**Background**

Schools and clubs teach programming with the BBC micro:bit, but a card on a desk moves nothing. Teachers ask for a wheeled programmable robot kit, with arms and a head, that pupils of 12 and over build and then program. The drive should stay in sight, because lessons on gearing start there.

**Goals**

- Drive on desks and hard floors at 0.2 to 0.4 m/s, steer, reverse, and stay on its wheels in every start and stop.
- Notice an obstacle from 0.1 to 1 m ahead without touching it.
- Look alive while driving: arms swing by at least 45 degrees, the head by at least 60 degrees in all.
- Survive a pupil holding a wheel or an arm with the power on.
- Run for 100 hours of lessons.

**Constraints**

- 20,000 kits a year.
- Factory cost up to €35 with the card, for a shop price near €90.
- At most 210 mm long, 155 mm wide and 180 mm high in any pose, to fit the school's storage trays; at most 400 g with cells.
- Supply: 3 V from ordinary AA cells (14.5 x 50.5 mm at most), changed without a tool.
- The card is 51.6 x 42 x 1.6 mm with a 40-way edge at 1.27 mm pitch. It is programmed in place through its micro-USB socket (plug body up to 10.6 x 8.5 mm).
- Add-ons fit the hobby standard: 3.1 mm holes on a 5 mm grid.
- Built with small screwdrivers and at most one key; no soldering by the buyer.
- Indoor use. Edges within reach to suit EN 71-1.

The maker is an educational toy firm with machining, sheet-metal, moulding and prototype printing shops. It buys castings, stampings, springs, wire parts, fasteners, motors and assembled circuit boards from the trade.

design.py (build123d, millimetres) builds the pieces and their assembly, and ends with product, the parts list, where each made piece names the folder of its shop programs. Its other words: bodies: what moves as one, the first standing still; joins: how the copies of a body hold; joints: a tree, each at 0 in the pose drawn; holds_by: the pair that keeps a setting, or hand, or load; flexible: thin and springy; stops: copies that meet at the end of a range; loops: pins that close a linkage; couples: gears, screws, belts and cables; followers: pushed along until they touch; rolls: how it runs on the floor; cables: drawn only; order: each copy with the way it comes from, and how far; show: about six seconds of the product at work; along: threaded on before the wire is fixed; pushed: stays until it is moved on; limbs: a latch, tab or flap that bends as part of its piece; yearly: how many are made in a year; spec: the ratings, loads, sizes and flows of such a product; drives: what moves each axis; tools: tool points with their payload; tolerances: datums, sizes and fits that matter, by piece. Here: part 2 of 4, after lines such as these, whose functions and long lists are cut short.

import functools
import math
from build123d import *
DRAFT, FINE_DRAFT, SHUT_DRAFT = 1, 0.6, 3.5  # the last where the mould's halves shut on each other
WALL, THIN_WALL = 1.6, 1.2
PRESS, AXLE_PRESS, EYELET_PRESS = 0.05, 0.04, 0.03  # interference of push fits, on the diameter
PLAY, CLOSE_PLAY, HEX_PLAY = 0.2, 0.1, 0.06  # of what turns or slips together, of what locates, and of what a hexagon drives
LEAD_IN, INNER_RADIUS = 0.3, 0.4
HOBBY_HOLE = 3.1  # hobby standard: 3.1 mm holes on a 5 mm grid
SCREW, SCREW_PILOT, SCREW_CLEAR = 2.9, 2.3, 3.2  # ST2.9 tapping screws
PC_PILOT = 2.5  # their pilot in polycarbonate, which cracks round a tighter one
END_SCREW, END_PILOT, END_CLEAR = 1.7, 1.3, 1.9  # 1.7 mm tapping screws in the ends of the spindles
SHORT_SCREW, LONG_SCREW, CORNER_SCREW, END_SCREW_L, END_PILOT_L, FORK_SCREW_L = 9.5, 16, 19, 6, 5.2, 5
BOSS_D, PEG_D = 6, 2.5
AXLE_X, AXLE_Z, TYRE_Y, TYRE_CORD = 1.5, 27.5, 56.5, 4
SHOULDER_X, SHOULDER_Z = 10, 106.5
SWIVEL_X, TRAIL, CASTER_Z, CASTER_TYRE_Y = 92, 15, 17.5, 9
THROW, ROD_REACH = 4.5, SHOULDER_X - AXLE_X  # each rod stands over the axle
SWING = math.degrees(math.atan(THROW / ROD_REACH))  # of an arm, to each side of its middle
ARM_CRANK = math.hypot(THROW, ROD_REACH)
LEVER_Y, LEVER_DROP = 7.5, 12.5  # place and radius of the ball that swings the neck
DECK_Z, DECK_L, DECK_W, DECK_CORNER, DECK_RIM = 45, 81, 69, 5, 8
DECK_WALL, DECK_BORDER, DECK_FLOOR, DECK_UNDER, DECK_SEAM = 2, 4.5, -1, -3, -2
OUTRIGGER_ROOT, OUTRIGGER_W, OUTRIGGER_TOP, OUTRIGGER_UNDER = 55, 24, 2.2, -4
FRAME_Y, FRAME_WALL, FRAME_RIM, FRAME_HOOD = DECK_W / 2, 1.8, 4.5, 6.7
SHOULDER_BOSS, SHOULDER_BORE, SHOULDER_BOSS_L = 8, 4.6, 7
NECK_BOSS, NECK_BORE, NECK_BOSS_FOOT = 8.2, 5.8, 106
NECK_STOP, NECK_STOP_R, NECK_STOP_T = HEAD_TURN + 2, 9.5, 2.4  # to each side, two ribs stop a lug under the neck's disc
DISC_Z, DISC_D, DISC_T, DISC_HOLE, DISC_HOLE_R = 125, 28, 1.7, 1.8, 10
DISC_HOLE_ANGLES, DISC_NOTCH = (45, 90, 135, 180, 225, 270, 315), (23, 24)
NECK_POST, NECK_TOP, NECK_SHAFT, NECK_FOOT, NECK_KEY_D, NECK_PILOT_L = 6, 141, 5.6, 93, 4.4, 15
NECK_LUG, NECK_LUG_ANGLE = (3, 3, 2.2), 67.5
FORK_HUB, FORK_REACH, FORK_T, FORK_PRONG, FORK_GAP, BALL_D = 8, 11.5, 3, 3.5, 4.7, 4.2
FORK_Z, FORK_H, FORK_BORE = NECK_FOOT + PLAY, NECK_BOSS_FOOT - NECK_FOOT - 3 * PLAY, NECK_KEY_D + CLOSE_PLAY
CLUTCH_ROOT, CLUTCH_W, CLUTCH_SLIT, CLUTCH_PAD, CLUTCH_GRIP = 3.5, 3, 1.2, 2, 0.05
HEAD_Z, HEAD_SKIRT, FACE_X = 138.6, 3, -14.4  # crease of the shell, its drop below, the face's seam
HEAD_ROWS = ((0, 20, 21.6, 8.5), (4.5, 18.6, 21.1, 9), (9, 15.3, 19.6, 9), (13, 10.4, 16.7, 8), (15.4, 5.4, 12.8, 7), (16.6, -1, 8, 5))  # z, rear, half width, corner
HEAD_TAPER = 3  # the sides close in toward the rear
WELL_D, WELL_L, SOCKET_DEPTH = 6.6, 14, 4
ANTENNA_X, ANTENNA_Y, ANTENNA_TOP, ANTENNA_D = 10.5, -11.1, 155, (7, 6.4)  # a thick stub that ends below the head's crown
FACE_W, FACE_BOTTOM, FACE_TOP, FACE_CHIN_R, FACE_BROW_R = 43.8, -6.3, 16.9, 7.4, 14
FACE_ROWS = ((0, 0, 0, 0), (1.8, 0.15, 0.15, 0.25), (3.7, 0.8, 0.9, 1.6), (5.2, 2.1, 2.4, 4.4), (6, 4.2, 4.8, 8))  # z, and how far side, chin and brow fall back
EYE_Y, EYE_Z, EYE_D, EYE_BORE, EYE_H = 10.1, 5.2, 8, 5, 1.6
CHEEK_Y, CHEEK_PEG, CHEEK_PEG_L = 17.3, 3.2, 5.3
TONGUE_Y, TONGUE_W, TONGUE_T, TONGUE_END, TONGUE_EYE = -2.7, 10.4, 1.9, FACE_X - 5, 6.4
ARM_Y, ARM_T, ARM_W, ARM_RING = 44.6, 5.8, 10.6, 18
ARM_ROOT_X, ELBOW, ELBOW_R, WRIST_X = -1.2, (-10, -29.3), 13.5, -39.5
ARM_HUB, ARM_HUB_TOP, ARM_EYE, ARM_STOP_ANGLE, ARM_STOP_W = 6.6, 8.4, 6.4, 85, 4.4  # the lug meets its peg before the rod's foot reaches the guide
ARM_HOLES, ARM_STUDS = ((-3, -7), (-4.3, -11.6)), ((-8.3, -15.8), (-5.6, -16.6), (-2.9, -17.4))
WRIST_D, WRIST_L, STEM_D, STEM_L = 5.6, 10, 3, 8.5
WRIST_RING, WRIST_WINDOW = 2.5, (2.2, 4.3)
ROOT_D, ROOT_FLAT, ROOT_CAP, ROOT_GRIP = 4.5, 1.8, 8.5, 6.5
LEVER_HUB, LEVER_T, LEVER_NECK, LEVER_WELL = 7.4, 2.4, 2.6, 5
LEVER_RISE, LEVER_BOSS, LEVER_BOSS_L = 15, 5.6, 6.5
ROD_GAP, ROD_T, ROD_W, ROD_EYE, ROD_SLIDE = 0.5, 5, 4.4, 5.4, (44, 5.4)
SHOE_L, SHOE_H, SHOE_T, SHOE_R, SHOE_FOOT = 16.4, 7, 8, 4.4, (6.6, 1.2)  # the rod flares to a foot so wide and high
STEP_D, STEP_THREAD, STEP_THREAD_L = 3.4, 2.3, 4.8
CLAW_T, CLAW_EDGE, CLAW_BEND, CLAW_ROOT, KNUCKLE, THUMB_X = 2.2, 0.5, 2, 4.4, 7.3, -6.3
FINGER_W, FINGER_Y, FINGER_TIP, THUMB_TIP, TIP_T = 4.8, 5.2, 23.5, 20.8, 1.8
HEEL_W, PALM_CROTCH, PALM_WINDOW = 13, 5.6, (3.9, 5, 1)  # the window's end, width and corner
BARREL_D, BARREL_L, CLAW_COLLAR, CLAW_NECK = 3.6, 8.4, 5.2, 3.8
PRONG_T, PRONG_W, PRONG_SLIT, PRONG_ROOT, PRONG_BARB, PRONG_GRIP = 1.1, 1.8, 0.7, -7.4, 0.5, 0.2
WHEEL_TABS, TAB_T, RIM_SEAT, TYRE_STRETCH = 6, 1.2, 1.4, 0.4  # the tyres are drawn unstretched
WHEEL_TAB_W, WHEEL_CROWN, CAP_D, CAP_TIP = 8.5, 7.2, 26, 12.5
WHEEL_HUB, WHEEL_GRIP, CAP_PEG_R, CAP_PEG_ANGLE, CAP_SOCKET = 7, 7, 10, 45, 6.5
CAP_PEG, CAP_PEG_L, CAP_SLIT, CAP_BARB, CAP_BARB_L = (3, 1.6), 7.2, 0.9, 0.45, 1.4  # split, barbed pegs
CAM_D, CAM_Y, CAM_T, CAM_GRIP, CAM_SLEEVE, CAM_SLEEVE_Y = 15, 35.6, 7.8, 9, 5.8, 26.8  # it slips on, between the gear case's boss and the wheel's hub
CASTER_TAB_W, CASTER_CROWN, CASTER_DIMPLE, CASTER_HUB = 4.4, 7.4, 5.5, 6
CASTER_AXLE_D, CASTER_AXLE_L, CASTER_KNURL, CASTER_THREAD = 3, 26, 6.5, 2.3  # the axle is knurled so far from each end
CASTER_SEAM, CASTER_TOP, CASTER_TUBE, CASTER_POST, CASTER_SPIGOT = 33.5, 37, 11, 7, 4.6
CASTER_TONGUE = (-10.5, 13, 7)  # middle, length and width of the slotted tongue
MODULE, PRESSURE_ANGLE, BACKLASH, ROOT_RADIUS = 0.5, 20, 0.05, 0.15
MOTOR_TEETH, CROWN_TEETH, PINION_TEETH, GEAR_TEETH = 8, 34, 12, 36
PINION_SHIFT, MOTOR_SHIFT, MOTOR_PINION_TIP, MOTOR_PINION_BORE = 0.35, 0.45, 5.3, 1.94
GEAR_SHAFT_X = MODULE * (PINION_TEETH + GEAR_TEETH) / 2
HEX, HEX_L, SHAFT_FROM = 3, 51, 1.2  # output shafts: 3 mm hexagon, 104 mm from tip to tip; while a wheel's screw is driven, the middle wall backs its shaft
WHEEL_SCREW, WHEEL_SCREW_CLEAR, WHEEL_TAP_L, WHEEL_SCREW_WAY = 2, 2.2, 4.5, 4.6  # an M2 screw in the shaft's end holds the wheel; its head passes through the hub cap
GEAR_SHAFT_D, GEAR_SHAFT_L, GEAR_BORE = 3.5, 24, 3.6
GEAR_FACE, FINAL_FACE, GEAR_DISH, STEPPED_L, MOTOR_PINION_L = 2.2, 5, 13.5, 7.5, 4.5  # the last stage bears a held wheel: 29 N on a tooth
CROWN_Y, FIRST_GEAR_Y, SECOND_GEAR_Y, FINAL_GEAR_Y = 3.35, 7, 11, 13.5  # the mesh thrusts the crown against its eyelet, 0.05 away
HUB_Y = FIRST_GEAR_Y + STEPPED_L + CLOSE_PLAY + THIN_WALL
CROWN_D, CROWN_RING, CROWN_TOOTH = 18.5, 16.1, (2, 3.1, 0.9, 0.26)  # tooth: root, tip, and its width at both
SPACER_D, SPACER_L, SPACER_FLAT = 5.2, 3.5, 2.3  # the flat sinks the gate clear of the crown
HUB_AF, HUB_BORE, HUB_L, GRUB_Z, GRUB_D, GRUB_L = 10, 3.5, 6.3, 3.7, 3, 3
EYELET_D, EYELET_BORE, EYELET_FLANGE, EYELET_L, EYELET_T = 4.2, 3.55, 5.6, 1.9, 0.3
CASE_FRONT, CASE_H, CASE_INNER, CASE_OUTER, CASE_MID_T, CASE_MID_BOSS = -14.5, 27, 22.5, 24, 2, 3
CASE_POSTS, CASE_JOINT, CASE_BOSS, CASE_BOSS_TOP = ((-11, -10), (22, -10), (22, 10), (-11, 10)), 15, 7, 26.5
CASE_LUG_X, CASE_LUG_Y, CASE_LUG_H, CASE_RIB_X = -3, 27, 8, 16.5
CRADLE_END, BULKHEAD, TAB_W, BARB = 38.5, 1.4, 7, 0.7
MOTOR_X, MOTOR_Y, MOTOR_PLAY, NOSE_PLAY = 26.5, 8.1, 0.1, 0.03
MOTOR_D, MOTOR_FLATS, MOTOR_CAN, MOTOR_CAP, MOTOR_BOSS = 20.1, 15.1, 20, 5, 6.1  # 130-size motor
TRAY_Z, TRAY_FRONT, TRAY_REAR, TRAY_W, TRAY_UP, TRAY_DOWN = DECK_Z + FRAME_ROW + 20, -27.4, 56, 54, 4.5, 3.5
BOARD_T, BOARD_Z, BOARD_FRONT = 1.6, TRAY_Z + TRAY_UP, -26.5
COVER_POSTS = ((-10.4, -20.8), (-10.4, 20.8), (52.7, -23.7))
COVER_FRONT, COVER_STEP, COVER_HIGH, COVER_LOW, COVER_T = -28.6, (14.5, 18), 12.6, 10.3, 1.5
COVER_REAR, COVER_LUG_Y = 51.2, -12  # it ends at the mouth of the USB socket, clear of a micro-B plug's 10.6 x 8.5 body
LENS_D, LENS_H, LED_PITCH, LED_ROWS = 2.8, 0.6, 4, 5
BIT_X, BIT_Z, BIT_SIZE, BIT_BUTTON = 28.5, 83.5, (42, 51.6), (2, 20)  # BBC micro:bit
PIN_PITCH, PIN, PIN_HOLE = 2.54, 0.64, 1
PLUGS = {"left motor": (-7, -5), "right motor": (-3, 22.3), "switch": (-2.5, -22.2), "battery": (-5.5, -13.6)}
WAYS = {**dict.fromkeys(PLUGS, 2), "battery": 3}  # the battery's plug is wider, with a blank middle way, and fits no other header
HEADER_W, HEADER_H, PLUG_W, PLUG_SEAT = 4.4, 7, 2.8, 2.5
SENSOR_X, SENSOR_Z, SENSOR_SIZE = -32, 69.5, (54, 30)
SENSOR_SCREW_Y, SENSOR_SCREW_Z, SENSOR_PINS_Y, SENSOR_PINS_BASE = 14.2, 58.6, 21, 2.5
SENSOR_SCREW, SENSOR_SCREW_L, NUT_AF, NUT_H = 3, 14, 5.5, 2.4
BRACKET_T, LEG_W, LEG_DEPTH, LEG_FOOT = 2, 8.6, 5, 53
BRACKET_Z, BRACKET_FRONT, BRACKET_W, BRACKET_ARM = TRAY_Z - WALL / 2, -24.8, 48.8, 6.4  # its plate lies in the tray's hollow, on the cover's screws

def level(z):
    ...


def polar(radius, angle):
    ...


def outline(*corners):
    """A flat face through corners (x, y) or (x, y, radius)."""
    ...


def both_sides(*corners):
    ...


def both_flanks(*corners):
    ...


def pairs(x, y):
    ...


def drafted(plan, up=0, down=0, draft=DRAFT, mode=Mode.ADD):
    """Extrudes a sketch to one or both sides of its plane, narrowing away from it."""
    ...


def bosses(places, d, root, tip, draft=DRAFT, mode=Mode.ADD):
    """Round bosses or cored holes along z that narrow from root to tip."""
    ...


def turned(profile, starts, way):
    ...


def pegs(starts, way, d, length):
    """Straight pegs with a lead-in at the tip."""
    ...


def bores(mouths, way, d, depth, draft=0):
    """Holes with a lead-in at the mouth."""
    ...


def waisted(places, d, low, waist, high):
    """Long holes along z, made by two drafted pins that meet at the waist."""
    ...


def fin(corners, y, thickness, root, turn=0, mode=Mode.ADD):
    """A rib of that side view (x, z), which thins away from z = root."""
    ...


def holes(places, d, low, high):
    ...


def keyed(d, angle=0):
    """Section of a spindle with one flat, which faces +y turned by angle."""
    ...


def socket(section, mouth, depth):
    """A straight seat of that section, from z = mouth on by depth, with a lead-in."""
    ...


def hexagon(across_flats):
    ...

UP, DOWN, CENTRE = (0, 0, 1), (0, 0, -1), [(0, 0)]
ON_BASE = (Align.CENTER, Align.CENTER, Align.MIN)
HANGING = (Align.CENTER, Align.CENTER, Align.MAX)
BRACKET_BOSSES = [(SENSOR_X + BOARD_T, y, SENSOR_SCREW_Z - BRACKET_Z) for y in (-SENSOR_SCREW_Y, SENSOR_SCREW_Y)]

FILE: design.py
NUT_X, LEG_TOP = TRAY_FRONT + BRACKET_T, TRAY_Z - TRAY_DOWN - BRACKET_Z


def nut_channels(reach, mode):
    """Behind each leg a channel keeps the nut from turning."""
    with BuildSketch(Plane.YZ.offset(NUT_X)) as channels:
        with Locations(*[(y, LEG_TOP - BRACKET_T) for _, y, _ in BRACKET_BOSSES]):
            Rectangle(NUT_AF + PLAY, BRACKET_Z - LEG_FOOT - BRACKET_T, align=(Align.CENTER, Align.MAX))
    extrude(channels.sketch, reach, mode=mode)


def make_sensor_bracket():
    """z from its top. Its legs step forward under the tray's rim."""
    (screw_x, screw_y), rear = COVER_POSTS[1], TRAY_FRONT + LEG_DEPTH
    inner, end = screw_y - BRACKET_ARM / 2, screw_x + BRACKET_ARM / 2
    with BuildPart() as bracket:
        with BuildSketch() as plate:
            add(outline(*both_flanks((BRACKET_FRONT, BRACKET_W / 2, 2), (end, BRACKET_W / 2, 3), (end, inner, 3), (rear + 4, inner, 2))))
        drafted(plate, down=BRACKET_T)
        with BuildSketch() as legs:
            with Locations(*pairs(TRAY_FRONT + LEG_DEPTH / 2, SENSOR_SCREW_Y)):
                Rectangle(LEG_DEPTH, LEG_W + 0.4)
        drafted(legs, down=BRACKET_Z - LEG_FOOT)
        fillet(bracket.edges().group_by(Axis.Z)[0].filter_by(Axis.X), 1)
        with Locations((BRACKET_FRONT, 0, LEG_TOP)):
            Box(LEG_DEPTH, BRACKET_W, TRAY_DOWN, align=(Align.MAX, Align.CENTER, Align.MIN), mode=Mode.SUBTRACT)
        nut_channels(LEG_DEPTH, Mode.SUBTRACT)
        pegs([(TRAY_FRONT + 1, y, z) for _, y, z in BRACKET_BOSSES], (-1, 0, 0), BOSS_D, TRAY_FRONT + 1 - SENSOR_X - BOARD_T)
        bores(BRACKET_BOSSES, (1, 0, 0), SCREW_CLEAR, NUT_X - SENSOR_X - BOARD_T)
        holes(COVER_POSTS[:2], SCREW_CLEAR, -BRACKET_T, 0)
    return bracket.part


def cover_line(drop):
    return [(COVER_FRONT - 5, COVER_HIGH - drop), (COVER_STEP[0] - 0.3 * drop, COVER_HIGH - drop), (COVER_STEP[1] - 0.3 * drop, COVER_LOW - drop), (TRAY_REAR + 5, COVER_LOW - drop)]


def make_cover():
    with BuildPart() as cover:
        with BuildSketch(Plane.XZ) as side:
            add(outline(*cover_line(0), *reversed(cover_line(COVER_T))))
        extrude(side.sketch, TRAY_W, both=True)
        with BuildSketch() as plan:
            half = TRAY_W / 2 + 0.3
            add(outline((COVER_FRONT, -half, 2.5), (TRAY_REAR, -half, 2.5), (TRAY_REAR, COVER_LUG_Y, 1), (COVER_REAR, COVER_LUG_Y), (COVER_REAR, half, 2.5), (COVER_FRONT, half, 2.5)))
        extrude(plan.sketch, COVER_HIGH, mode=Mode.INTERSECT)
        with BuildSketch(level(COVER_LOW - COVER_T)) as lips:
            with Locations((COVER_REAR - 0.8, 2)):
                Rectangle(THIN_WALL, TRAY_W - 9)
            with Locations(*pairs(BIT_X + 6, TRAY_W / 2 - 0.4)):
                Rectangle(30, THIN_WALL)
        drafted(lips, down=1.6)
        with BuildSketch(level(COVER_LOW - COVER_T)) as wall:  # behind the card's edge
            with Locations((COVER_REAR - 0.6, (COVER_POSTS[2][1] + COVER_LUG_Y) / 2)):
                Rectangle(WALL, COVER_LUG_Y - COVER_POSTS[2][1])
        drafted(wall, down=COVER_LOW - COVER_T - PIN_PITCH - 0.5)
        with BuildSketch(Plane.XZ) as lens:
            with BuildLine():
                Polyline((0, LENS_H), (0, 0), (LENS_D / 2, 0))
                TangentArc((0, LENS_H), (LENS_D / 2, 0), tangent=(1, 0))
            make_face()
        dome = revolve(lens.sketch, Axis.Z, mode=Mode.PRIVATE)
        with Locations((BIT_X + BIT_BUTTON[0], 0, COVER_LOW)), GridLocations(LED_PITCH, LED_PITCH, LED_ROWS, LED_ROWS):  # one over each LED
            add(dome)
        bosses(COVER_POSTS[:2], BOSS_D + 0.4, COVER_HIGH - COVER_T, 0)
        bosses(COVER_POSTS[2:], BOSS_D + 0.1, COVER_LOW - COVER_T, 0)
        bores([(*p, 0) for p in COVER_POSTS[:2]], UP, PC_PILOT, COVER_HIGH - COVER_T, FINE_DRAFT)
        waisted(COVER_POSTS[2:], SCREW_CLEAR, 0, COVER_LOW - COVER_T, COVER_LOW)
        with BuildSketch() as windows:
            with Locations(*pairs(BIT_X + BIT_BUTTON[0], BIT_BUTTON[1])):
                RectangleRounded(7.4, 7.4, 0.6)
            for name, place in PLUGS.items():
                with Locations(place):
                    RectangleRounded(PLUG_W + 1.4, WAYS[name] * PIN_PITCH + 1.1, 0.6)
        extrude(windows.sketch, COVER_HIGH, mode=Mode.SUBTRACT)
    return cover.part


# Neck and head

def make_neck():
    top = NECK_TOP - DISC_Z
    with BuildPart() as neck:
        with BuildSketch() as disc:
            Circle(DISC_D / 2)
            with Locations((DISC_NOTCH[0], 0)):
                Circle(DISC_NOTCH[1] / 2, mode=Mode.SUBTRACT)
        drafted(disc, DISC_T)
        holes([polar(DISC_HOLE_R, a) for a in DISC_HOLE_ANGLES], DISC_HOLE, 0, DISC_T)
        with BuildSketch() as lug:
            with PolarLocations(NECK_STOP_R - NECK_LUG[0] / 2, 1, NECK_LUG_ANGLE):
                Rectangle(*NECK_LUG[:2])
        drafted(lug, down=NECK_LUG[2], draft=FINE_DRAFT)
        with BuildSketch(level(DISC_T)) as post:
            RectangleRounded(NECK_POST + 0.3, NECK_POST + 0.3, 0.6)
        drafted(post, top - DISC_T, draft=FINE_DRAFT)
        bores([(0, 0, top)], DOWN, SCREW_PILOT, NECK_PILOT_L, FINE_DRAFT)
        bosses(CENTRE, NECK_SHAFT, 0, NECK_BOSS_FOOT - PLAY - DISC_Z, FINE_DRAFT)
        with BuildSketch(level(FORK_Z + FORK_H / 2 - DISC_Z)) as key:
            add(keyed(NECK_KEY_D))
        extrude(key.sketch, FORK_H / 2 + PLAY)
        drafted(key, down=FORK_H / 2 + PLAY, draft=FINE_DRAFT)
        chamfer(neck.faces().sort_by(Axis.Z)[0].edges(), PLAY)
        bores([(0, 0, NECK_FOOT - DISC_Z)], UP, END_PILOT + 0.05, FORK_SCREW_L + 0.8, FINE_DRAFT)
    return neck.part


CLUTCH_FACE = ROOT_FLAT + (NECK_KEY_D - ROOT_D) / 2 - CLUTCH_GRIP


def fork_bore(mode):
    """The fork's bore under its pad."""
    bosses(CENTRE, FORK_BORE + PLAY, 0, FORK_H - CLUTCH_PAD, FINE_DRAFT, mode)


def make_neck_fork():
    back, under = FORK_BORE / 2 + 2 * LEAD_IN, FORK_H - CLUTCH_PAD
    with BuildPart() as fork:
        with BuildSketch() as prongs:
            half = FORK_GAP / 2 + FORK_PRONG
            add(outline(*both_sides((FORK_HUB / 2 - 0.5, 0), (half, -FORK_HUB / 2, 2), (half, -FORK_REACH, 0.7), (FORK_GAP / 2, -FORK_REACH, 0.7), (FORK_GAP / 2, -FORK_HUB / 2 - 1, 0.5))))
        drafted(prongs, FORK_T)
        bosses(CENTRE, FORK_HUB, 0, FORK_H, FINE_DRAFT)
        fork_bore(Mode.SUBTRACT)
        bores([(0, 0, FORK_H)], DOWN, FORK_BORE, CLUTCH_PAD)
        with BuildSketch(Plane.YZ) as pad:
            add(outline((back, FORK_H), (CLUTCH_FACE + LEAD_IN, FORK_H), (CLUTCH_FACE, FORK_H - 2 * LEAD_IN), (CLUTCH_FACE, under), (back, under)))
        extrude(pad.sketch, (CLUTCH_W + CLUTCH_SLIT) / 2, both=True)
        with BuildSketch(level(FORK_H)) as slits:
            with Locations((0, FORK_HUB / 2 - 1)), GridLocations(CLUTCH_W + CLUTCH_SLIT, 0, 2, 1):
                Rectangle(CLUTCH_SLIT, FORK_HUB / 2 + 1)
        drafted(slits, down=FORK_H - CLUTCH_ROOT, draft=FINE_DRAFT, mode=Mode.SUBTRACT)
    return fork.part


def head_plan(rear, half, corner, inset):
    front = 2 * FACE_X
    slope = math.tan(math.radians(HEAD_TAPER))
    rear, half, corner = rear - inset, half - inset, max(corner - inset, 1)
    return outline(*both_flanks((front, half + slope * (FACE_X - front)), (rear, half - slope * (rear - FACE_X), corner)))


def head_body(inset):
    """The shell's dome above its crease, or what lies inset from it; it runs on beyond the face's seam."""
    squeeze = 1 - inset / HEAD_ROWS[-1][0]
    rows = [level(z * squeeze) * head_plan(rear, half, corner, inset * (1 - 0.03 * z)) for z, rear, half, corner in HEAD_ROWS]
    return Solid.make_loft([row.outer_wire() for row in rows])


def make_head_shell():
    seat, top = NECK_TOP - HEAD_Z, HEAD_ROWS[-1][0]
    with BuildPart() as shell:
        add(head_body(0))
        with BuildSketch() as skirt:
            add(head_plan(*HEAD_ROWS[0][1:], 0))
        drafted(skirt, down=HEAD_SKIRT, draft=6)
        add(head_body(WALL + 0.2), mode=Mode.SUBTRACT)
        with BuildSketch() as room:
            add(head_plan(*HEAD_ROWS[0][1:], WALL + 0.2))
        extrude(room.sketch, -HEAD_SKIRT, taper=-DRAFT, mode=Mode.SUBTRACT)
        with BuildPart() as column:  # the head's screw lies in it
            with BuildSketch(level(top)) as lining:
                SlotOverall(WELL_L + 2 * WALL, WELL_D + 2 * WALL)
            drafted(lining, down=top - seat)
            with BuildSketch(level(seat)) as collar:
                RectangleRounded(NECK_POST + 3, NECK_POST + 3, 2)
            drafted(collar, down=SOCKET_DEPTH)
            add(head_body(WALL / 2) + Box(20, 20, 20, align=HANGING, mode=Mode.PRIVATE), mode=Mode.INTERSECT)
        with BuildSketch(level(top + 1)) as well:
            SlotOverall(WELL_L, WELL_D)
        drafted(well, down=top + 1 - seat - WALL, mode=Mode.SUBTRACT)
        with BuildSketch(level(seat - SOCKET_DEPTH)) as square:
            RectangleRounded(NECK_POST + 0.2, NECK_POST + 0.2, 0.6)
        drafted(square, SOCKET_DEPTH, draft=FINE_DRAFT, mode=Mode.SUBTRACT)
        holes(CENTRE, SCREW_CLEAR, seat, seat + WALL)
        with BuildPart() as antenna:
            with Locations((ANTENNA_X, ANTENNA_Y, top / 2)):
                Cone(ANTENNA_D[0] / 2, ANTENNA_D[1] / 2, ANTENNA_TOP - HEAD_Z - top / 2, align=ON_BASE)
            fillet(antenna.edges().sort_by(Axis.Z)[-1], 2)
            add(head_body(WALL / 2), mode=Mode.SUBTRACT)
        bosses([(ANTENNA_X, ANTENNA_Y)], ANTENNA_D[0] - 2 * WALL, top / 2, ANTENNA_TOP - HEAD_Z - WALL, mode=Mode.SUBTRACT)  # cored from inside
        with BuildPart() as gussets:  # they carry the pegs for the face
            with BuildSketch(level(top)) as plates:
                with Locations(*pairs(FACE_X, CHEEK_Y + 2)):
                    Rectangle(2 * WALL, 8.6)
            drafted(plates, down=top + CHEEK_PEG / 2 + 0.6)
            add(head_body(WALL / 2) + Box(40, 2 * HEAD_ROWS[0][2] - WALL, 20, align=HANGING, mode=Mode.PRIVATE), mode=Mode.INTERSECT)
        split(bisect_by=Plane.YZ.offset(FACE_X))
        pegs([(FACE_X, y, 0) for y in (-CHEEK_Y, CHEEK_Y)], (-1, 0, 0), CHEEK_PEG + PRESS, CHEEK_PEG_L)
    return shell.part


def face_body(inset):
    """The face, or what lies inset from it: x across, y up from the cheek pegs, z forward from the seam."""
    squeeze = 1 - inset / FACE_ROWS[-1][0]
    rows = []
    for z, side, chin, brow in FACE_ROWS:
        wall = inset * (1 - 0.016 * z * z)
        half, low, high = FACE_W / 2 - side - wall, FACE_BOTTOM + chin + wall, FACE_TOP - brow - wall
        share = (high - low) / (FACE_TOP - FACE_BOTTOM)
        rows.append(level(z * squeeze) * outline(*both_sides((half, low, FACE_CHIN_R * share), (half, high, FACE_BROW_R * share))))
    return Solid.make_loft([row.outer_wire() for row in rows])


def make_face_plate():
    front = FACE_ROWS[-1][0]
    eyes, cheeks = [(-EYE_Y, EYE_Z), (EYE_Y, EYE_Z)], [(-CHEEK_Y, 0), (CHEEK_Y, 0)]
    with BuildPart() as face:
        add(face_body(0))
        bosses(eyes, EYE_D, front - WALL, front + EYE_H, 5)
        fillet(face.edges().group_by(Axis.Z)[-1], 0.6)
        add(face_body(WALL), mode=Mode.SUBTRACT)
        with BuildPart() as sockets:
            bosses(cheeks, CHEEK_PEG + 2 * THIN_WALL, front, 0)
            add(face_body(WALL / 2), mode=Mode.INTERSECT)
        with BuildPart() as tongue:  # the neck's post passes through it and locks the face on
            with BuildSketch(level(front)) as root:
                with Locations((0, TONGUE_Y)):
                    Rectangle(TONGUE_W, TONGUE_T)
            drafted(root, down=front - TONGUE_END, draft=FINE_DRAFT)
            add(face_body(WALL / 2) + Box(20, 20, -TONGUE_END, align=HANGING, mode=Mode.PRIVATE), mode=Mode.INTERSECT)
            with Locations((0, TONGUE_Y, FACE_X)):
                Box(TONGUE_EYE, TONGUE_T, TONGUE_EYE, mode=Mode.SUBTRACT)
        holes(eyes, EYE_BORE, 0, front + EYE_H)
        bores([(*p, 0) for p in cheeks], UP, CHEEK_PEG, front)
        holes(cheeks, CHEEK_PEG + 0.7, front - 1.4, front)
    return face.part


# Arms

ARM_SCREW = polar(ARM_CRANK, 180 + SWING)
ROD_Y = FRAME_Y + ROD_GAP  # inner face of a rod
ROD_L = SHOULDER_Z - AXLE_Z - CAM_D / 2
WRIST = (WRIST_X, ELBOW[1], 0)
WRIST_BORE = (STEM_D + PLAY, STEM_L + LEAD_IN)


def arm_plan(inset):
    half, lean = ARM_W / 2 - inset, math.atan2(ARM_ROOT_X - ELBOW[0], -ELBOW[1])
    across, bend = half / math.cos(lean), half * math.tan(math.pi / 4 - lean / 2)
    tip = WRIST_X + 1 + inset
    with BuildSketch() as plan:
        add(outline((ARM_ROOT_X - across, 0), (ELBOW[0] - bend, ELBOW[1] + half, ELBOW_R - half), (tip, ELBOW[1] + half, half - 0.3),
                    (tip, ELBOW[1] - half, half - 0.3), (ELBOW[0] + bend, ELBOW[1] - half, ELBOW_R + half), (ARM_ROOT_X + across, 0)))
    return plan


@functools.cache
def make_left_arm():
    inner = ROD_Y + ROD_T + PLAY - ARM_Y
    with BuildPart() as arm:
        drafted(arm_plan(0), ARM_T / 2, ARM_T / 2)
        fillet([edge for k in (0, -1) for edge in arm.edges().group_by(Axis.Z)[k] if edge.center().Y < -1], 0.4)
        for side in (-1, 1):
            bosses(CENTRE, ARM_RING, 0, side * ARM_T / 2)
        for side in (-1, 1):
            extrude(level(side * WALL / 2) * arm_plan(THIN_WALL).sketch, side * ARM_T, mode=Mode.SUBTRACT)
            bosses(CENTRE, ARM_RING - 2 * THIN_WALL, side * ARM_T / 2, side * WALL / 2, mode=Mode.SUBTRACT)
        bosses(CENTRE, ARM_HUB, 0, ARM_HUB_TOP, FINE_DRAFT)
        bosses(CENTRE, ARM_HUB, 0, -ARM_T / 2)
        bosses([ARM_SCREW], ARM_EYE, 0, ARM_T / 2)
        bosses([ARM_SCREW], ARM_EYE, 0, inner)
        for width, reach in ((WALL, dict(up=ARM_T / 2 + 1.2)), (ARM_STOP_W, dict(down=ARM_T / 2 + 3))):
            with BuildSketch() as stop:  # it meets the frame's peg if the arm is lifted too far
                with PolarLocations(ARM_RING / 2 - 1, 1, ARM_STOP_ANGLE):
                    Rectangle(3, width)
            drafted(stop, **reach)
        with BuildSketch() as spoke:
            with PolarLocations(ARM_RING / 4 + 1, 1, ARM_STOP_ANGLE):
                Rectangle(ARM_RING / 2 - 3, THIN_WALL)
        drafted(spoke, ARM_T / 2 - 0.5)
        bosses(ARM_STUDS, 1.4, 0, WALL, 10)
        pegs([(WRIST_X + WRIST_L, ELBOW[1], 0)], (-1, 0, 0), WRIST_D, WRIST_L)
        with Locations((WRIST_X + WRIST_RING + WRIST_WINDOW[0] / 2, ELBOW[1], 0)):
            Box(*WRIST_WINDOW, ARM_T, mode=Mode.SUBTRACT)
        bores([WRIST], (1, 0, 0), *WRIST_BORE)
        socket(keyed(ROOT_D, SWING), ARM_HUB_TOP, -ROOT_GRIP)
        with BuildSketch(level(ARM_HUB_TOP - ROOT_GRIP)) as relief:  # behind the seat the hole has draft
            add(keyed(ROOT_D, SWING))
        drafted(relief, down=ROOT_GRIP, draft=-FINE_DRAFT, mode=Mode.SUBTRACT)
        waisted([ARM_SCREW], STEP_D + PLAY, inner, 0, ARM_T / 2)
        holes(ARM_HOLES, 1.5, -WALL, WALL)
    return arm.part

def make_right_arm():
    return mirror(make_left_arm(), Plane.XY)


ROOT_Y, COLLAR_Y = ARM_Y + ARM_HUB_TOP, FRAME_Y - SHOULDER_BOSS_L - PLAY  # under the root's cap, and the collar's face
ROOT_END_Y = COLLAR_Y - ROOT_GRIP
ROOT_PILOT = (0, 0, ROOT_END_Y - ROOT_Y)


def make_arm_root():
    with BuildPart() as root:
        Cylinder(ROOT_CAP / 2, WALL, align=ON_BASE)
        fillet(root.edges().sort_by(Axis.Z)[-1], 0.5)
        bosses(CENTRE, 5.6, WALL, WALL + 0.8, 15)
        bosses(CENTRE, 3.6, WALL + 0.8, WALL, 15, Mode.SUBTRACT)
        extrude(keyed(ROOT_D + PRESS), -ARM_HUB_TOP - ARM_T / 2)
        extrude(keyed(ROOT_D - 0.1), ROOT_END_Y - ROOT_Y)
        chamfer(root.faces().sort_by(Axis.Z)[0].edges(), PLAY)
        bores([ROOT_PILOT], UP, END_PILOT, END_PILOT_L)
    return root.part


def make_root_collar():
    with BuildPart() as collar:
        bosses(CENTRE, LEVER_HUB, 0, -ROOT_GRIP - WALL)
        socket(keyed(ROOT_D - 0.1 - PRESS), 0, -ROOT_GRIP)
        holes(CENTRE, END_CLEAR, -ROOT_GRIP - WALL, 0)
    return collar.part


def make_neck_lever():
    mouth = COLLAR_Y - LEVER_Y
    with BuildPart() as lever:
        with BuildSketch() as web:
            add(outline(*both_sides((LEVER_NECK / 2, -LEVER_DROP), (LEVER_NECK / 2, BALL_D / 2 - LEVER_DROP), (LEVER_HUB / 2 - 0.5, 0), (LEVER_BOSS / 2 - 0.8, LEVER_RISE))))
        drafted(web, LEVER_T / 2, LEVER_T / 2)
        for place, d, length in (((0, 0), LEVER_HUB + 0.3, mouth), ((0, LEVER_RISE), LEVER_BOSS, LEVER_BOSS_L)):
            bosses([place], d, 0, length, FINE_DRAFT)
            bosses([place], d, 0, -LEVER_T / 2)
        with Locations((0, -LEVER_DROP)):  # it runs in the neck's fork
            Sphere(BALL_D / 2, rotation=(0, 0, 90))
        waisted([(0, LEVER_RISE)], HOBBY_HOLE, -LEVER_T / 2, 0, LEVER_BOSS_L)
        socket(keyed(ROOT_D - 0.1 - PRESS), mouth, -ROOT_GRIP)
        bosses(CENTRE, LEVER_WELL, -LEVER_T / 2, mouth - ROOT_GRIP - WALL, FINE_DRAFT, Mode.SUBTRACT)
        holes(CENTRE, END_CLEAR, 0, mouth)
    return lever.part


def shoe_plan(inset):
    with BuildSketch() as plan:
        add(outline(*both_sides((SHOE_L / 2 - inset, inset - ROD_L, SHOE_R - inset), (SHOE_L / 2 - inset, SHOE_H - ROD_L))))
    return plan


def cup_mouth():
    """The shoe's opening, round three sides of the rod's foot."""
    half, foot = SHOE_L / 2 - THIN_WALL - CLOSE_PLAY, SHOE_FOOT[0] / 2 + CLOSE_PLAY
    inner, outer = THIN_WALL - ROD_T / 2, SHOE_T - ROD_T / 2 - THIN_WALL
    return Plane.XZ.offset(ROD_L - SHOE_H) * outline(*both_sides((foot, ROD_T / 2 + PLAY, 0.5), (foot, inner), (half, inner, 0.6), (half, outer, 0.6)))


def shoe_cup():
    """The shoe's hollow, open at the top."""
    with BuildPart() as cup:
        extrude(cup_mouth(), SHOE_H, taper=DRAFT)
        extrude(shoe_plan(THIN_WALL).sketch, SHOE_T, both=True, mode=Mode.INTERSECT)
    return cup.part


def make_rod():
    (slide_from, slide_w), (foot_w, foot_h) = ROD_SLIDE, SHOE_FOOT
    with BuildPart() as rod:
        with BuildSketch() as bar:
            rim = SHOE_H - ROD_L
            add(outline(*both_sides((foot_w / 2, rim - 1), (foot_w / 2, rim), (slide_w / 2, rim + foot_h), (slide_w / 2, -slide_from - 2), (ROD_W / 2, -slide_from), (ROD_W / 2, 0))))
            Circle(ROD_EYE / 2)
        drafted(bar, ROD_T / 2, ROD_T / 2)
        drafted(shoe_plan(0), SHOE_T - ROD_T / 2, ROD_T / 2)
        fillet(rod.faces().sort_by(Axis.Z)[-1].edges(), 0.5)
        add(shoe_cup(), mode=Mode.SUBTRACT)
        with BuildSketch(level(-ROD_T / 2)) as pocket:  # under the foot the shoe is cored from the inner side
            with Locations((0, SHOE_H / 2 - ROD_L)):
                RectangleRounded(foot_w - 2 * THIN_WALL, SHOE_H - 2 * THIN_WALL - PLAY, 0.6)
        drafted(pocket, ROD_T - THIN_WALL, mode=Mode.SUBTRACT)
        with BuildSketch() as flutes:
            for top, foot in ((ROD_EYE, slide_from - 5), (slide_from - 4, ROD_L - SHOE_H - foot_h)):
                with Locations((0, -(top + foot) / 2)):
                    Rectangle(ROD_W - 2 * THIN_WALL, foot - top)
        for side in (-1, 1):
            extrude(level(side * WALL / 2) * flutes.sketch, side * ROD_T, mode=Mode.SUBTRACT)
        bores([(0, 0, ROD_T / 2)], DOWN, 0.8 * STEP_THREAD, ROD_T)
    return rod.part


PALM_RISE = CLAW_T / math.sqrt(2)  # of a slanted blade's faces over and under its middle
PRONG_BACK, PRONG_TIP = STEM_D / 2 - PRONG_T, PLAY / 2 + PRONG_GRIP - WRIST_RING


def claw_blade(x, tip, plan):
    """Fingers or thumb of that plan: from a round heel they rise at 45 degrees, bend upright at x and taper to the tip."""
    side, half, reach = math.copysign(1, x), CLAW_T / 2, abs(x)
    corners = [(-PALM_RISE, CLAW_ROOT, half - 0.1), (0, CLAW_ROOT - PALM_RISE, half - 0.1), (reach + half, CLAW_ROOT + reach + half - PALM_RISE, CLAW_BEND + half),
               (reach + TIP_T / 2, tip), (reach - TIP_T / 2, tip), (reach - half, CLAW_ROOT + reach - half + PALM_RISE, CLAW_BEND - half)]
    with BuildPart() as blade:
        with BuildSketch(level(THIN_WALL)) as foot:
            add(plan)
        drafted(foot, tip, draft=FINE_DRAFT)
        with BuildSketch(Plane.XZ) as profile:
            add(outline(*[(side * u, *rest) for u, *rest in corners]))
        extrude(profile.sketch, 2 * FINGER_Y, both=True, mode=Mode.INTERSECT)
        flanks = [face for face in blade.faces() if abs(face.normal_at().Z) < math.sin(math.radians(DRAFT))]
        fillet([edge for edge in blade.edges() if edge.center().Z > tip - PLAY or sum(edge in face.edges() for face in flanks) == 1], CLAW_EDGE)
    return blade.part


def make_claw():
    """z along the forearm from the wrist; two fingers toward +x, the thumb toward -x."""
    window_end, window_w, window_corner = PALM_WINDOW
    inner, outer, beyond = FINGER_Y - FINGER_W / 2, FINGER_Y + FINGER_W / 2, KNUCKLE + CLAW_T
    with BuildPart() as claw:
        add(claw_blade(KNUCKLE, FINGER_TIP, outline(*both_flanks((window_end, window_w / 2, window_corner), (-CLAW_T, window_w / 2), (-CLAW_T, HEEL_W / 2), (PALM_CROTCH - 1, outer, 10),
                                                                 (beyond, outer), (beyond, inner), (PALM_CROTCH, inner, 0.6)))))
        add(claw_blade(THUMB_X, THUMB_TIP, outline(*both_flanks((-beyond, FINGER_W / 2), (CLAW_T, FINGER_W / 2)))))
        with BuildPart() as barrel:
            with Locations((0, 0, CLAW_ROOT)):
                Cylinder(BARREL_D / 2, BARREL_L, rotation=(90, 0, 0))
            fillet(barrel.edges().filter_by(GeomType.CIRCLE), CLAW_EDGE)
        Cylinder(CLAW_COLLAR / 2, THIN_WALL, align=ON_BASE)
        bosses(CENTRE, CLAW_NECK, THIN_WALL, CLAW_ROOT, 3)
        pegs([(0, 0, 0)], DOWN, STEM_D, STEM_L)
        with BuildPart() as barb:
            rise = PLAY / 2 + PRONG_BARB
            crest, foot = STEM_D / 2 + rise, -WRIST_RING - WRIST_WINDOW[0]
            add(turned([(0, PRONG_TIP + PLAY), (STEM_D / 2 - PLAY, PRONG_TIP + PLAY), (crest, PRONG_TIP - rise), (crest, PRONG_TIP - rise - PLAY), (STEM_D / 2 - PLAY, foot), (0, foot)], [(0, 0, 0)], UP))
            Box(STEM_D, STEM_D, 2 * STEM_L, align=(Align.CENTER, Align.MIN, Align.CENTER), mode=Mode.INTERSECT)
        with BuildSketch(Plane.YZ) as slit:
            low, top = PRONG_BACK - PRONG_SLIT, PRONG_TIP + PRONG_SLIT
            add(outline((low, PRONG_ROOT, 0.3), (PRONG_BACK, PRONG_ROOT, 0.3), (PRONG_BACK, PRONG_TIP), (STEM_D, PRONG_TIP), (STEM_D, top), (low, top, 0.6)))
        extrude(slit.sketch, STEM_D, both=True, mode=Mode.SUBTRACT)
        with Locations((0, PRONG_BACK - PLAY, PRONG_ROOT + 0.5)), GridLocations(PRONG_W + STEM_D, 0, 2, 1):
            Box(STEM_D, STEM_D, PRONG_TIP - PRONG_ROOT, align=(Align.CENTER, Align.MIN, Align.MIN), mode=Mode.SUBTRACT)
    return claw.part


# Wheels and caster

RIM_HALF = TYRE_CORD / 2 + TAB_T


def rim_radius(tyre_radius):
    return tyre_radius - TYRE_CORD + TYRE_STRETCH


def rim_section(rim):
    """From the inner edge round to the outer one: a straight seat for the tyre between two drafted lands."""
    return [(rim - WALL + 0.1, -RIM_HALF), (rim - 0.1, -RIM_HALF), (rim, -RIM_SEAT), (rim, RIM_SEAT), (rim - 0.1, RIM_HALF)]


def rim_tabs(tyre_radius, width):
    """Tabs on both edges of the rim, staggered so that the mould needs no slides."""
    for z, start in ((TYRE_CORD / 2, 90), (-RIM_HALF, 90 + 180 / WHEEL_TABS)):
        with BuildSketch(level(z)) as tabs:
            with PolarLocations(tyre_radius - TYRE_CORD, WHEEL_TABS, start):
                Rectangle(TYRE_CORD + 1, width)
            Circle(tyre_radius - TYRE_CORD / 2 - 0.2, mode=Mode.INTERSECT)
            Circle(rim_radius(tyre_radius) - 0.8, mode=Mode.SUBTRACT)
        extrude(tabs.sketch, TAB_T)


def hexagon_seat(across_flats, mouth, start, end):
    """A seat for the output shaft from z = start to end, reached through a drafted bore from z = mouth."""
    corners = HEX / math.cos(math.pi / 6)
    bores([(0, 0, mouth)], UP, corners + 0.5, start - mouth, FINE_DRAFT)
    socket(hexagon(across_flats), start, end - start)


def make_drive_wheel():
    rim, seat, inner = rim_radius(AXLE_Z), WHEEL_CROWN - WALL, CAM_Y + CAM_T - TYRE_Y
    recess, shaft_end = CAP_D / 2 + 0.15, SHAFT_FROM + HEX_L - TYRE_Y
    sockets, ledge = [polar(CAP_PEG_R, CAP_PEG_ANGLE + a) for a in (0, 180)], seat - CAP_PEG_L + 0.1
    with BuildPart() as wheel:
        with BuildSketch(Plane.XZ) as section:
            with BuildLine():
                Polyline((recess + 0.4, WHEEL_CROWN), (recess, WHEEL_CROWN), (recess, seat), (0, seat), (0, seat - WALL), (recess + 1, seat - WALL), (recess + 1.6, seat - 0.5))
                RadiusArc((recess + 1.6, seat - 0.5), (rim - WALL, RIM_HALF - 1), 36)
                Polyline((rim - WALL, RIM_HALF - 1), *rim_section(rim))
                RadiusArc(rim_section(rim)[-1], (recess + 0.4, WHEEL_CROWN), -38)
            make_face()
        revolve(section.sketch, Axis.Z)
        rim_tabs(AXLE_Z, WHEEL_TAB_W)
        bosses(CENTRE, WHEEL_HUB + 0.3, seat - WALL, inner, FINE_DRAFT)
        fin(both_sides((rim - 0.8, 0.5), (rim - 0.8, RIM_HALF - 0.5), (recess + 1.8, seat + 0.3), (recess + 0.8, seat - 0.6)), 0, THIN_WALL + 0.1, seat + 0.3, CAP_PEG_ANGLE)
        bosses(sockets, CAP_SOCKET, seat - WALL, ledge - CAP_BARB_L - 0.3)
        with BuildSketch(level(seat)) as ways:
            with PolarLocations(CAP_PEG_R, 2, CAP_PEG_ANGLE):
                Rectangle(CAP_PEG[0] + 0.3, CAP_PEG[1] + 0.4)
        drafted(ways, down=seat - ledge, draft=FINE_DRAFT, mode=Mode.SUBTRACT)
        holes(sockets, CAP_SOCKET - 2.1, inner, ledge)
        hexagon_seat(HEX + HEX_PLAY, inner, shaft_end - WHEEL_GRIP, shaft_end)
        bosses(CENTRE, WHEEL_SCREW_WAY, seat, shaft_end + THIN_WALL, mode=Mode.SUBTRACT)
        holes(CENTRE, WHEEL_SCREW_CLEAR, shaft_end, shaft_end + THIN_WALL)
    return wheel.part


def make_hub_cap():
    tip = CAP_TIP - WHEEL_CROWN + WALL
    with BuildPart() as cap:
        bosses(CENTRE, CAP_D, 0, WALL + 0.4, 3)
        bosses(CENTRE, CAP_D - 1.8, WALL + 0.4, WALL, 40, Mode.SUBTRACT)
        with BuildSketch(level(WALL)) as spokes:
            with PolarLocations(CAP_D / 4 + 0.5, 4, CAP_PEG_ANGLE):
                SlotOverall(CAP_D / 2 - 4.5, 0.9)
        extrude(spokes.sketch, 0.4)
        bosses(CENTRE, WHEEL_HUB + 0.5, WALL, tip, 3)
        fillet(cap.edges().sort_by(Axis.Z)[-1], 0.5)
        bosses(CENTRE, WHEEL_SCREW_WAY, 0, tip, FINE_DRAFT, Mode.SUBTRACT)
        side, end = CAP_PEG[0] / 2, -CAP_PEG_L - CAP_BARB_L
        prong = [(CAP_SLIT / 2, 0), (side, 0), (side, -CAP_PEG_L), (side + CAP_BARB, -CAP_PEG_L), (side + CAP_BARB, -CAP_PEG_L - 0.3), (side - 0.05, end), (CAP_SLIT / 2, end)]
        with BuildSketch(Plane.XZ) as prongs:
            add([outline(*[(at + way * x, z) for x, z in prong]) for at in (-CAP_PEG_R, CAP_PEG_R) for way in (-1, 1)])
        extrude(prongs.sketch, CAP_PEG[1] / 2, both=True)
    return cap.part


def tyre(radius):
    with BuildPart() as ring:
        Torus(radius - TYRE_CORD / 2, TYRE_CORD / 2)
    return ring.part


def make_drive_tyre():
    return tyre(AXLE_Z)


def make_caster_tyre():
    return tyre(CASTER_Z)


CAM_SEAM_Y = ROD_Y + ROD_T / 2


def make_eccentric():
    """z outward from the plane in which it carries the rod's shoe; the lobe hangs down."""
    outer, inner = CAM_Y + CAM_T - CAM_SEAM_Y, CAM_Y - CAM_SEAM_Y
    with BuildPart() as cam:
        bosses([(0, -THROW)], CAM_D, 0, outer)
        bosses([(0, -THROW)], CAM_D, 0, inner)
        bosses([(0, -THROW)], CAM_D - 2 * WALL, outer, inner + WALL, mode=Mode.SUBTRACT)
        bosses(CENTRE, CAM_SLEEVE, inner + WALL, outer)
        bosses(CENTRE, CAM_SLEEVE + 0.1, inner, CAM_SLEEVE_Y - CAM_SEAM_Y, FINE_DRAFT)
        hexagon_seat(HEX + HEX_PLAY, CAM_SLEEVE_Y - CAM_SEAM_Y, outer - CAM_GRIP, outer)
    return cam.part


CASTER_SHOULDER, CASTER_SPIGOT_TOP = DECK_Z + OUTRIGGER_UNDER, DECK_Z + OUTRIGGER_TOP + PLAY


def make_caster_body():
    """About the swivel's axis, z from the mould's seam."""
    top, foot, spigot = CASTER_TOP - CASTER_SEAM, CASTER_Z - 4 - CASTER_SEAM, CASTER_SPIGOT_TOP - CASTER_SEAM
    tongue_x, tongue_l, tongue_w = CASTER_TONGUE
    with BuildPart() as body:
        with BuildSketch() as beam:
            with Locations((TRAIL / 2, 0)):
                Rectangle(TRAIL, 4.4)
        drafted(beam, top - 0.3, 2.2)
        with BuildSketch(level(top - 0.3)) as flute:
            with Locations((TRAIL / 2 - 0.7, 0)):
                Rectangle(6, 1.8)
        drafted(flute, down=2.4, mode=Mode.SUBTRACT)
        with BuildSketch() as tongue:
            with Locations((tongue_x, 0)):
                SlotOverall(tongue_l, tongue_w)
            with Locations((tongue_x / 4, 0)):
                Rectangle(-tongue_x / 2, 3.6)
        drafted(tongue, 1.8, 1.6)
        with BuildSketch() as slot:
            with Locations((tongue_x, 0)):
                SlotOverall(tongue_l - 2 * WALL, tongue_w - 2 * WALL)
        extrude(slot.sketch, 2, both=True, mode=Mode.SUBTRACT)
        bosses(CENTRE, CASTER_POST, 0, CASTER_SHOULDER - CASTER_SEAM, FINE_DRAFT)  # the tail rests on its shoulder
        bosses(CENTRE, CASTER_POST, 0, -2.4)
        bosses(CENTRE, CASTER_SPIGOT, CASTER_SHOULDER - CASTER_SEAM, spigot, FINE_DRAFT)
        chamfer(body.faces().sort_by(Axis.Z)[-1].edges(), LEAD_IN)
        bores([(0, 0, spigot)], DOWN, 0.8 * CASTER_THREAD, 9, FINE_DRAFT)
        bosses(CENTRE, 3.6, -2.4, spigot - 9 - THIN_WALL, mode=Mode.SUBTRACT)
        for end in (top, foot):
            bosses([(TRAIL, 0)], CASTER_TUBE, 0, end, FINE_DRAFT)
        for end in (top, foot):
            wide = CASTER_TUBE - 2 * WALL - 0.4 + 2 * abs(end) * math.tan(math.radians(FINE_DRAFT))
            bosses([(TRAIL, 0)], wide, end, 0, FINE_DRAFT, Mode.SUBTRACT)
        add(Solid.make_cylinder(CASTER_AXLE_D / 2 + 0.1, 2 * CASTER_TUBE, Plane((TRAIL, -CASTER_TUBE, CASTER_Z - CASTER_SEAM), z_dir=(0, 1, 0))), mode=Mode.SUBTRACT)
    return body.part


def make_caster_wheel():
    rim, axle_end = rim_radius(CASTER_Z), CASTER_AXLE_L / 2 - CASTER_TYRE_Y
    with BuildPart() as wheel:
        with BuildSketch(Plane.XZ) as section:
            with BuildLine():
                dimple = CASTER_DIMPLE / 2
                Polyline((dimple, CASTER_CROWN), (dimple - 0.2, CASTER_CROWN - 0.4), (0, CASTER_CROWN - 0.4), (0, CASTER_CROWN - WALL), (dimple, CASTER_CROWN - WALL))
                RadiusArc((dimple, CASTER_CROWN - WALL), (rim - WALL, RIM_HALF - 0.8), 21)
                Polyline((rim - WALL, RIM_HALF - 0.8), *rim_section(rim))
                RadiusArc(rim_section(rim)[-1], (dimple, CASTER_CROWN), -22.6)
            make_face()
            fillet(section.vertices().sort_by_distance((rim - WALL, RIM_HALF - 0.8, 0))[0], WALL)
        revolve(section.sketch, Axis.Z)
        rim_tabs(CASTER_Z, CASTER_TAB_W)
        hub_end = CASTER_TUBE / 2 + 0.1 - CASTER_TYRE_Y
        bosses(CENTRE, CASTER_HUB, CASTER_CROWN - 1, hub_end)
        bores([(0, 0, hub_end)], UP, CASTER_AXLE_D - AXLE_PRESS, axle_end - hub_end)
    return wheel.part


def round_shaft(d, length):
    with BuildPart() as shaft:
        Cylinder(d / 2, length, align=ON_BASE)
        chamfer(shaft.edges().filter_by(GeomType.CIRCLE), LEAD_IN)
    return shaft.part


def make_caster_axle():
    return round_shaft(CASTER_AXLE_D, CASTER_AXLE_L)


# Gearbox

def gear_plan(count, shift, tip=None, turn=0):
    """Involute teeth with rounded roots, the first of them on +x turned by turn."""
    pitch, angle = MODULE * count / 2, math.radians(PRESSURE_ANGLE)
    base, root, top = pitch * math.cos(angle), pitch - (1.25 - shift) * MODULE, tip / 2 if tip else pitch + (1 + shift) * MODULE
    involute = lambda a: math.tan(a) - a
    half = lambda r: math.degrees((math.pi / 2 + 2 * shift * math.tan(angle) - BACKLASH / MODULE) / count + involute(angle) - involute(math.acos(min(base / r, 1))))
    flank = [root, (max(base, root) + 0.6 * top) / 1.6, top]
    edges = []
    for k in range(count):
        middle = turn + 360 * k / count
        rising, falling = [polar(r, middle - half(r)) for r in flank], [polar(r, middle + half(r)) for r in reversed(flank)]
        edges += [Edge.make_three_point_arc(*rising), Edge.make_line(rising[-1], falling[0]), Edge.make_three_point_arc(*falling),
                  Edge.make_line(falling[-1], polar(root, middle + 360 / count - half(root)))]
    teeth = Face(Wire(edges))
    return teeth.fillet_2d(ROOT_RADIUS, teeth.vertices().group_by(SortBy.DISTANCE, tol_digits=3)[0])


def dish(d, top):
    """Thins a gear to its web, inside its rim."""
    add(turned([(0, THIN_WALL), (d / 2, THIN_WALL, INNER_RADIUS), (d / 2, top), (0, top)], [(0, 0, 0)], UP), mode=Mode.SUBTRACT)


HALF_PITCH = 180 / PINION_TEETH


def make_motor_pinion():
    with BuildPart() as pinion:
        extrude(gear_plan(MOTOR_TEETH, MOTOR_SHIFT, MOTOR_PINION_TIP), MOTOR_PINION_L)
        holes(CENTRE, MOTOR_PINION_BORE, 0, MOTOR_PINION_L)
    return pinion.part


def make_crown_gear():
    root, tip, root_w, tip_w = CROWN_TOOTH
    length = SECOND_GEAR_Y - CLOSE_PLAY - CROWN_Y
    with BuildPart() as crown:
        Cylinder(CROWN_D / 2, root, align=ON_BASE)
        dish(CROWN_RING - 1, root)
        tooth = outline(*both_sides((root_w / 2, root), (tip_w / 2, tip)))
        tooth = Solid.extrude(Plane.YZ.offset(CROWN_RING / 2) * tooth, ((CROWN_D - CROWN_RING) / 2 - 0.05, 0, 0))
        with PolarLocations(0, CROWN_TEETH, 180 / CROWN_TEETH):
            add(tooth)
        extrude(level(THIN_WALL) * gear_plan(PINION_TEETH, PINION_SHIFT, turn=HALF_PITCH), length - THIN_WALL)
        bores([(0, 0, 0)], UP, GEAR_BORE, length)
    return crown.part


def make_stepped_gear():
    with BuildPart() as gear:
        extrude(gear_plan(GEAR_TEETH, -PINION_SHIFT), GEAR_FACE)
        dish(GEAR_DISH, GEAR_FACE)
        extrude(level(THIN_WALL) * gear_plan(PINION_TEETH, PINION_SHIFT), STEPPED_L - THIN_WALL)
        bores([(0, 0, 0)], UP, GEAR_BORE, STEPPED_L)
    return gear.part


FINAL_WEB = HUB_Y - THIN_WALL - FINAL_GEAR_Y


def make_final_gear():
    with BuildPart() as gear:
        extrude(gear_plan(GEAR_TEETH, -PINION_SHIFT), FINAL_FACE)
        bosses(CENTRE, GEAR_DISH, 0, FINAL_WEB, mode=Mode.SUBTRACT)  # its rim reaches over the first gear's pinion
        socket(hexagon(HUB_AF + HEX_PLAY), FINAL_FACE, FINAL_WEB + THIN_WALL - FINAL_FACE)
        holes(CENTRE, GEAR_BORE, FINAL_WEB, FINAL_WEB + THIN_WALL)
    return gear.part


def make_spacer():
    with BuildPart() as spacer:
        Cylinder(SPACER_D / 2, SPACER_L, align=ON_BASE)
        holes(CENTRE, GEAR_BORE, 0, SPACER_L)
        with Locations((SPACER_FLAT + SPACER_D / 2, 0)):
            Box(SPACER_D, SPACER_D, SPACER_L / 2, align=ON_BASE, mode=Mode.SUBTRACT)
    return spacer.part


def make_gear_hub():
    with BuildPart() as hub:
        extrude(hexagon(HUB_AF), HUB_L)
        bores([(0, 0, HUB_L)], DOWN, HUB_BORE, HUB_L)
        add(Solid.make_cylinder(GRUB_D / 2, HUB_AF, Plane((0, 0, GRUB_Z), z_dir=(0, 1, 0))), mode=Mode.SUBTRACT)
    return hub.part


def make_output_shaft():
    with BuildPart() as shaft:
        extrude(hexagon(HEX), HEX_L)
        add(round_shaft(HEX + 2 * LEAD_IN, HEX_L), mode=Mode.INTERSECT)
        holes(CENTRE, WHEEL_SCREW, HEX_L - WHEEL_TAP_L, HEX_L)
    return shaft.part


def make_gear_shaft():
    return round_shaft(GEAR_SHAFT_D, GEAR_SHAFT_L)


SHAFTS = [(0, 0), (GEAR_SHAFT_X, 0)]
CASE_TOP = DECK_Z + DECK_UNDER - AXLE_Z
CRADLE_H = 23.4
CRADLE_SIDE = MOTOR_Y + MOTOR_FLATS / 2 + MOTOR_PLAY
CASE_PILOT = (CASE_LUG_X, CASE_TOP, CASE_LUG_Y)


def motor_plan(more=0):
    """Section of a motor, its flats facing x."""
    with BuildSketch() as plan:
        Circle(MOTOR_D / 2 + more)
        Rectangle(MOTOR_FLATS + 2 * more, 2 * MOTOR_D, mode=Mode.INTERSECT)
    return plan.sketch


def motor_room(z, way, floor_radius=0):
    """Half the pocket of a motor whose axis lies at z. The motor rests on its front boss and on a saddle at the rear."""
    with BuildPart() as room:
        with BuildSketch(level(z)) as relief:
            with Locations((MOTOR_X - 0.15, 0)):
                Rectangle(CRADLE_END - MOTOR_X - WALL, MOTOR_D + 0.4, align=(Align.MIN, Align.CENTER))
        drafted(relief, way * (MOTOR_FLATS / 2 + MOTOR_PLAY))
        if floor_radius:
            fillet(room.edges().filter_by(Axis.X).group_by(Axis.Z)[-1], floor_radius)
    add(room.part, mode=Mode.SUBTRACT)
    axis = Plane((MOTOR_X, 0, z), x_dir=UP, z_dir=(1, 0, 0))
    extrude(axis * motor_plan(MOTOR_PLAY), CRADLE_END - MOTOR_X, mode=Mode.SUBTRACT)
    add(Solid.make_cylinder(MOTOR_BOSS / 2 + NOSE_PLAY, 4, axis.offset(-4)), mode=Mode.SUBTRACT)


def post_ties():
    """Webs from the rear posts to the wall in front of the motors."""
    return [outline((x + 1.8, y - 1.7), (MOTOR_X - 1, y - 1.7), (MOTOR_X - 1, y + 1.7), (x + 1.8, y + 1.7)) for x, y in CASE_POSTS[1:3]]


def make_case_middle():
    with BuildPart() as case:
        with BuildSketch() as wall:
            add(outline(*both_flanks((CASE_FRONT, CASE_H / 2, 3), (MOTOR_X, CASE_H / 2, 3))))
        drafted(wall, CASE_MID_T / 2, CASE_MID_T / 2)
        with BuildSketch() as cradle:
            with Locations(((MOTOR_X - BULKHEAD + CRADLE_END) / 2, 0)):
                Rectangle(CRADLE_END - MOTOR_X + BULKHEAD, CRADLE_H)
            add(post_ties())
        drafted(cradle, MOTOR_Y, MOTOR_Y)
        for side in (-1, 1):
            motor_room(side * MOTOR_Y, -side)
            bosses(CASE_POSTS, BOSS_D + 0.2, 0, side * CASE_JOINT)
            bosses(SHAFTS, CASE_BOSS, 0, side * CASE_MID_BOSS)
            bores([(*p, side * CASE_JOINT) for p in CASE_POSTS], (0, 0, -side), PC_PILOT, CASE_JOINT - CASE_MID_T / 2, FINE_DRAFT)
            bores([(*p, side * CASE_MID_BOSS) for p in SHAFTS], (0, 0, -side), EYELET_D - EYELET_PRESS, CASE_MID_BOSS - CASE_MID_T / 2)
    return case.part


@functools.cache
def make_left_case():
    seam, strip = (CASE_INNER + CASE_OUTER) / 2, CRADLE_SIDE + WALL / 2
    catch = MOTOR_X + MOTOR_CAN + MOTOR_CAP + PLAY
    with BuildPart() as case:
        with BuildSketch(level(seam)) as wall:
            add(outline((CASE_FRONT, -CASE_H / 2, 3), (MOTOR_X, -CASE_H / 2, 3), (MOTOR_X, CASE_TOP, 1), (CASE_FRONT, CASE_TOP, 1)))
        drafted(wall, CASE_OUTER - seam, seam - CASE_INNER)
        with BuildSketch(level(CASE_OUTER)) as ribs:
            with Locations((CASE_RIB_X, 0)):
                Rectangle(THIN_WALL, CASE_H - 0.2)
            with Locations(((CASE_RIB_X + CASE_POSTS[0][0]) / 2 + 1.8, THIN_WALL / 2 + 0.1 - CASE_H / 2)):
                Rectangle(CASE_RIB_X - CASE_POSTS[0][0] - 3.6, THIN_WALL)
        drafted(ribs, 1.5)
        with BuildSketch(level(CASE_INNER)) as bulkhead:
            with Locations((MOTOR_X - BULKHEAD / 2, 0)):
                Rectangle(BULKHEAD + 0.2, CRADLE_H)
        drafted(bulkhead, down=CASE_INNER - MOTOR_Y, draft=FINE_DRAFT)
        with BuildSketch(Plane.XZ) as step:
            add(outline((MOTOR_X - 0.5, strip), (MOTOR_X + 0.6, strip), (MOTOR_X + 0.15, seam), (MOTOR_X - 0.5, seam)))
        extrude(step.sketch, CRADLE_H / 2, both=True)
        with BuildSketch(level(CASE_INNER)) as ties:
            add(post_ties())
        drafted(ties, down=CASE_INNER - CASE_JOINT, draft=FINE_DRAFT)
        with BuildSketch(level(strip)) as cradle:
            with Locations(((MOTOR_X - 1 + CRADLE_END) / 2, 0)):
                Rectangle(CRADLE_END - MOTOR_X + 1, CRADLE_H)
        drafted(cradle, WALL / 2, strip - MOTOR_Y)
        motor_room(MOTOR_Y, 1, WALL / 2)
        with BuildSketch(Plane.XZ) as tab:  # it catches behind the motor's end cap; bent aside, it lets the motor out
            add(outline((CRADLE_END - 1, CRADLE_SIDE), (catch, CRADLE_SIDE), (catch, CRADLE_SIDE - BARB), (catch + 0.5, CRADLE_SIDE - BARB), (catch + 2.6, CRADLE_SIDE + 0.4),
                        (catch + 2.6, CRADLE_SIDE + THIN_WALL), (CRADLE_END - 1, CRADLE_SIDE + THIN_WALL)))
        extrude(tab.sketch, TAB_W / 2, both=True)
        bosses(CASE_POSTS, BOSS_D - 0.1, CASE_INNER, CASE_JOINT)
        bosses(SHAFTS, CASE_BOSS, CASE_OUTER, CASE_BOSS_TOP)
        with BuildSketch(level(CASE_OUTER)) as lug:
            with Locations((CASE_LUG_X, CASE_TOP - CASE_LUG_H / 2)):
                Rectangle(BOSS_D, CASE_LUG_H)
        drafted(lug, CASE_LUG_Y + BOSS_D / 2 - CASE_OUTER, draft=FINE_DRAFT)
        chamfer(case.faces().sort_by(Axis.Z)[-1].edges().filter_by(Axis.Y), 1.4)
        bores([CASE_PILOT], (0, -1, 0), PC_PILOT, CASE_LUG_H + 0.1)
        pegs([(*CASE_POSTS[3], CASE_JOINT)], DOWN, PC_PILOT - 0.3, 3)
        bosses(CASE_POSTS[3:], SCREW_CLEAR, CASE_OUTER, CASE_JOINT + WALL, mode=Mode.SUBTRACT)
        bosses(CASE_POSTS[:3], SCREW_CLEAR + 0.15, CASE_JOINT, CASE_OUTER, FINE_DRAFT, Mode.SUBTRACT)
        bores([(*p, CASE_INNER) for p in SHAFTS], UP, EYELET_D - EYELET_PRESS, 3)
        holes(SHAFTS[:1], EYELET_D - EYELET_PRESS, CASE_OUTER, CASE_BOSS_TOP)
        holes(SHAFTS[1:], GEAR_SHAFT_D - 1, CASE_OUTER, CASE_BOSS_TOP)
    return case.part


def make_right_case():
    return mirror(make_left_case(), Plane.XY)


BAND_WEB_H = 2 * math.sqrt((MOTOR_D / 2 + THIN_WALL / 2) ** 2 - MOTOR_Y ** 2)
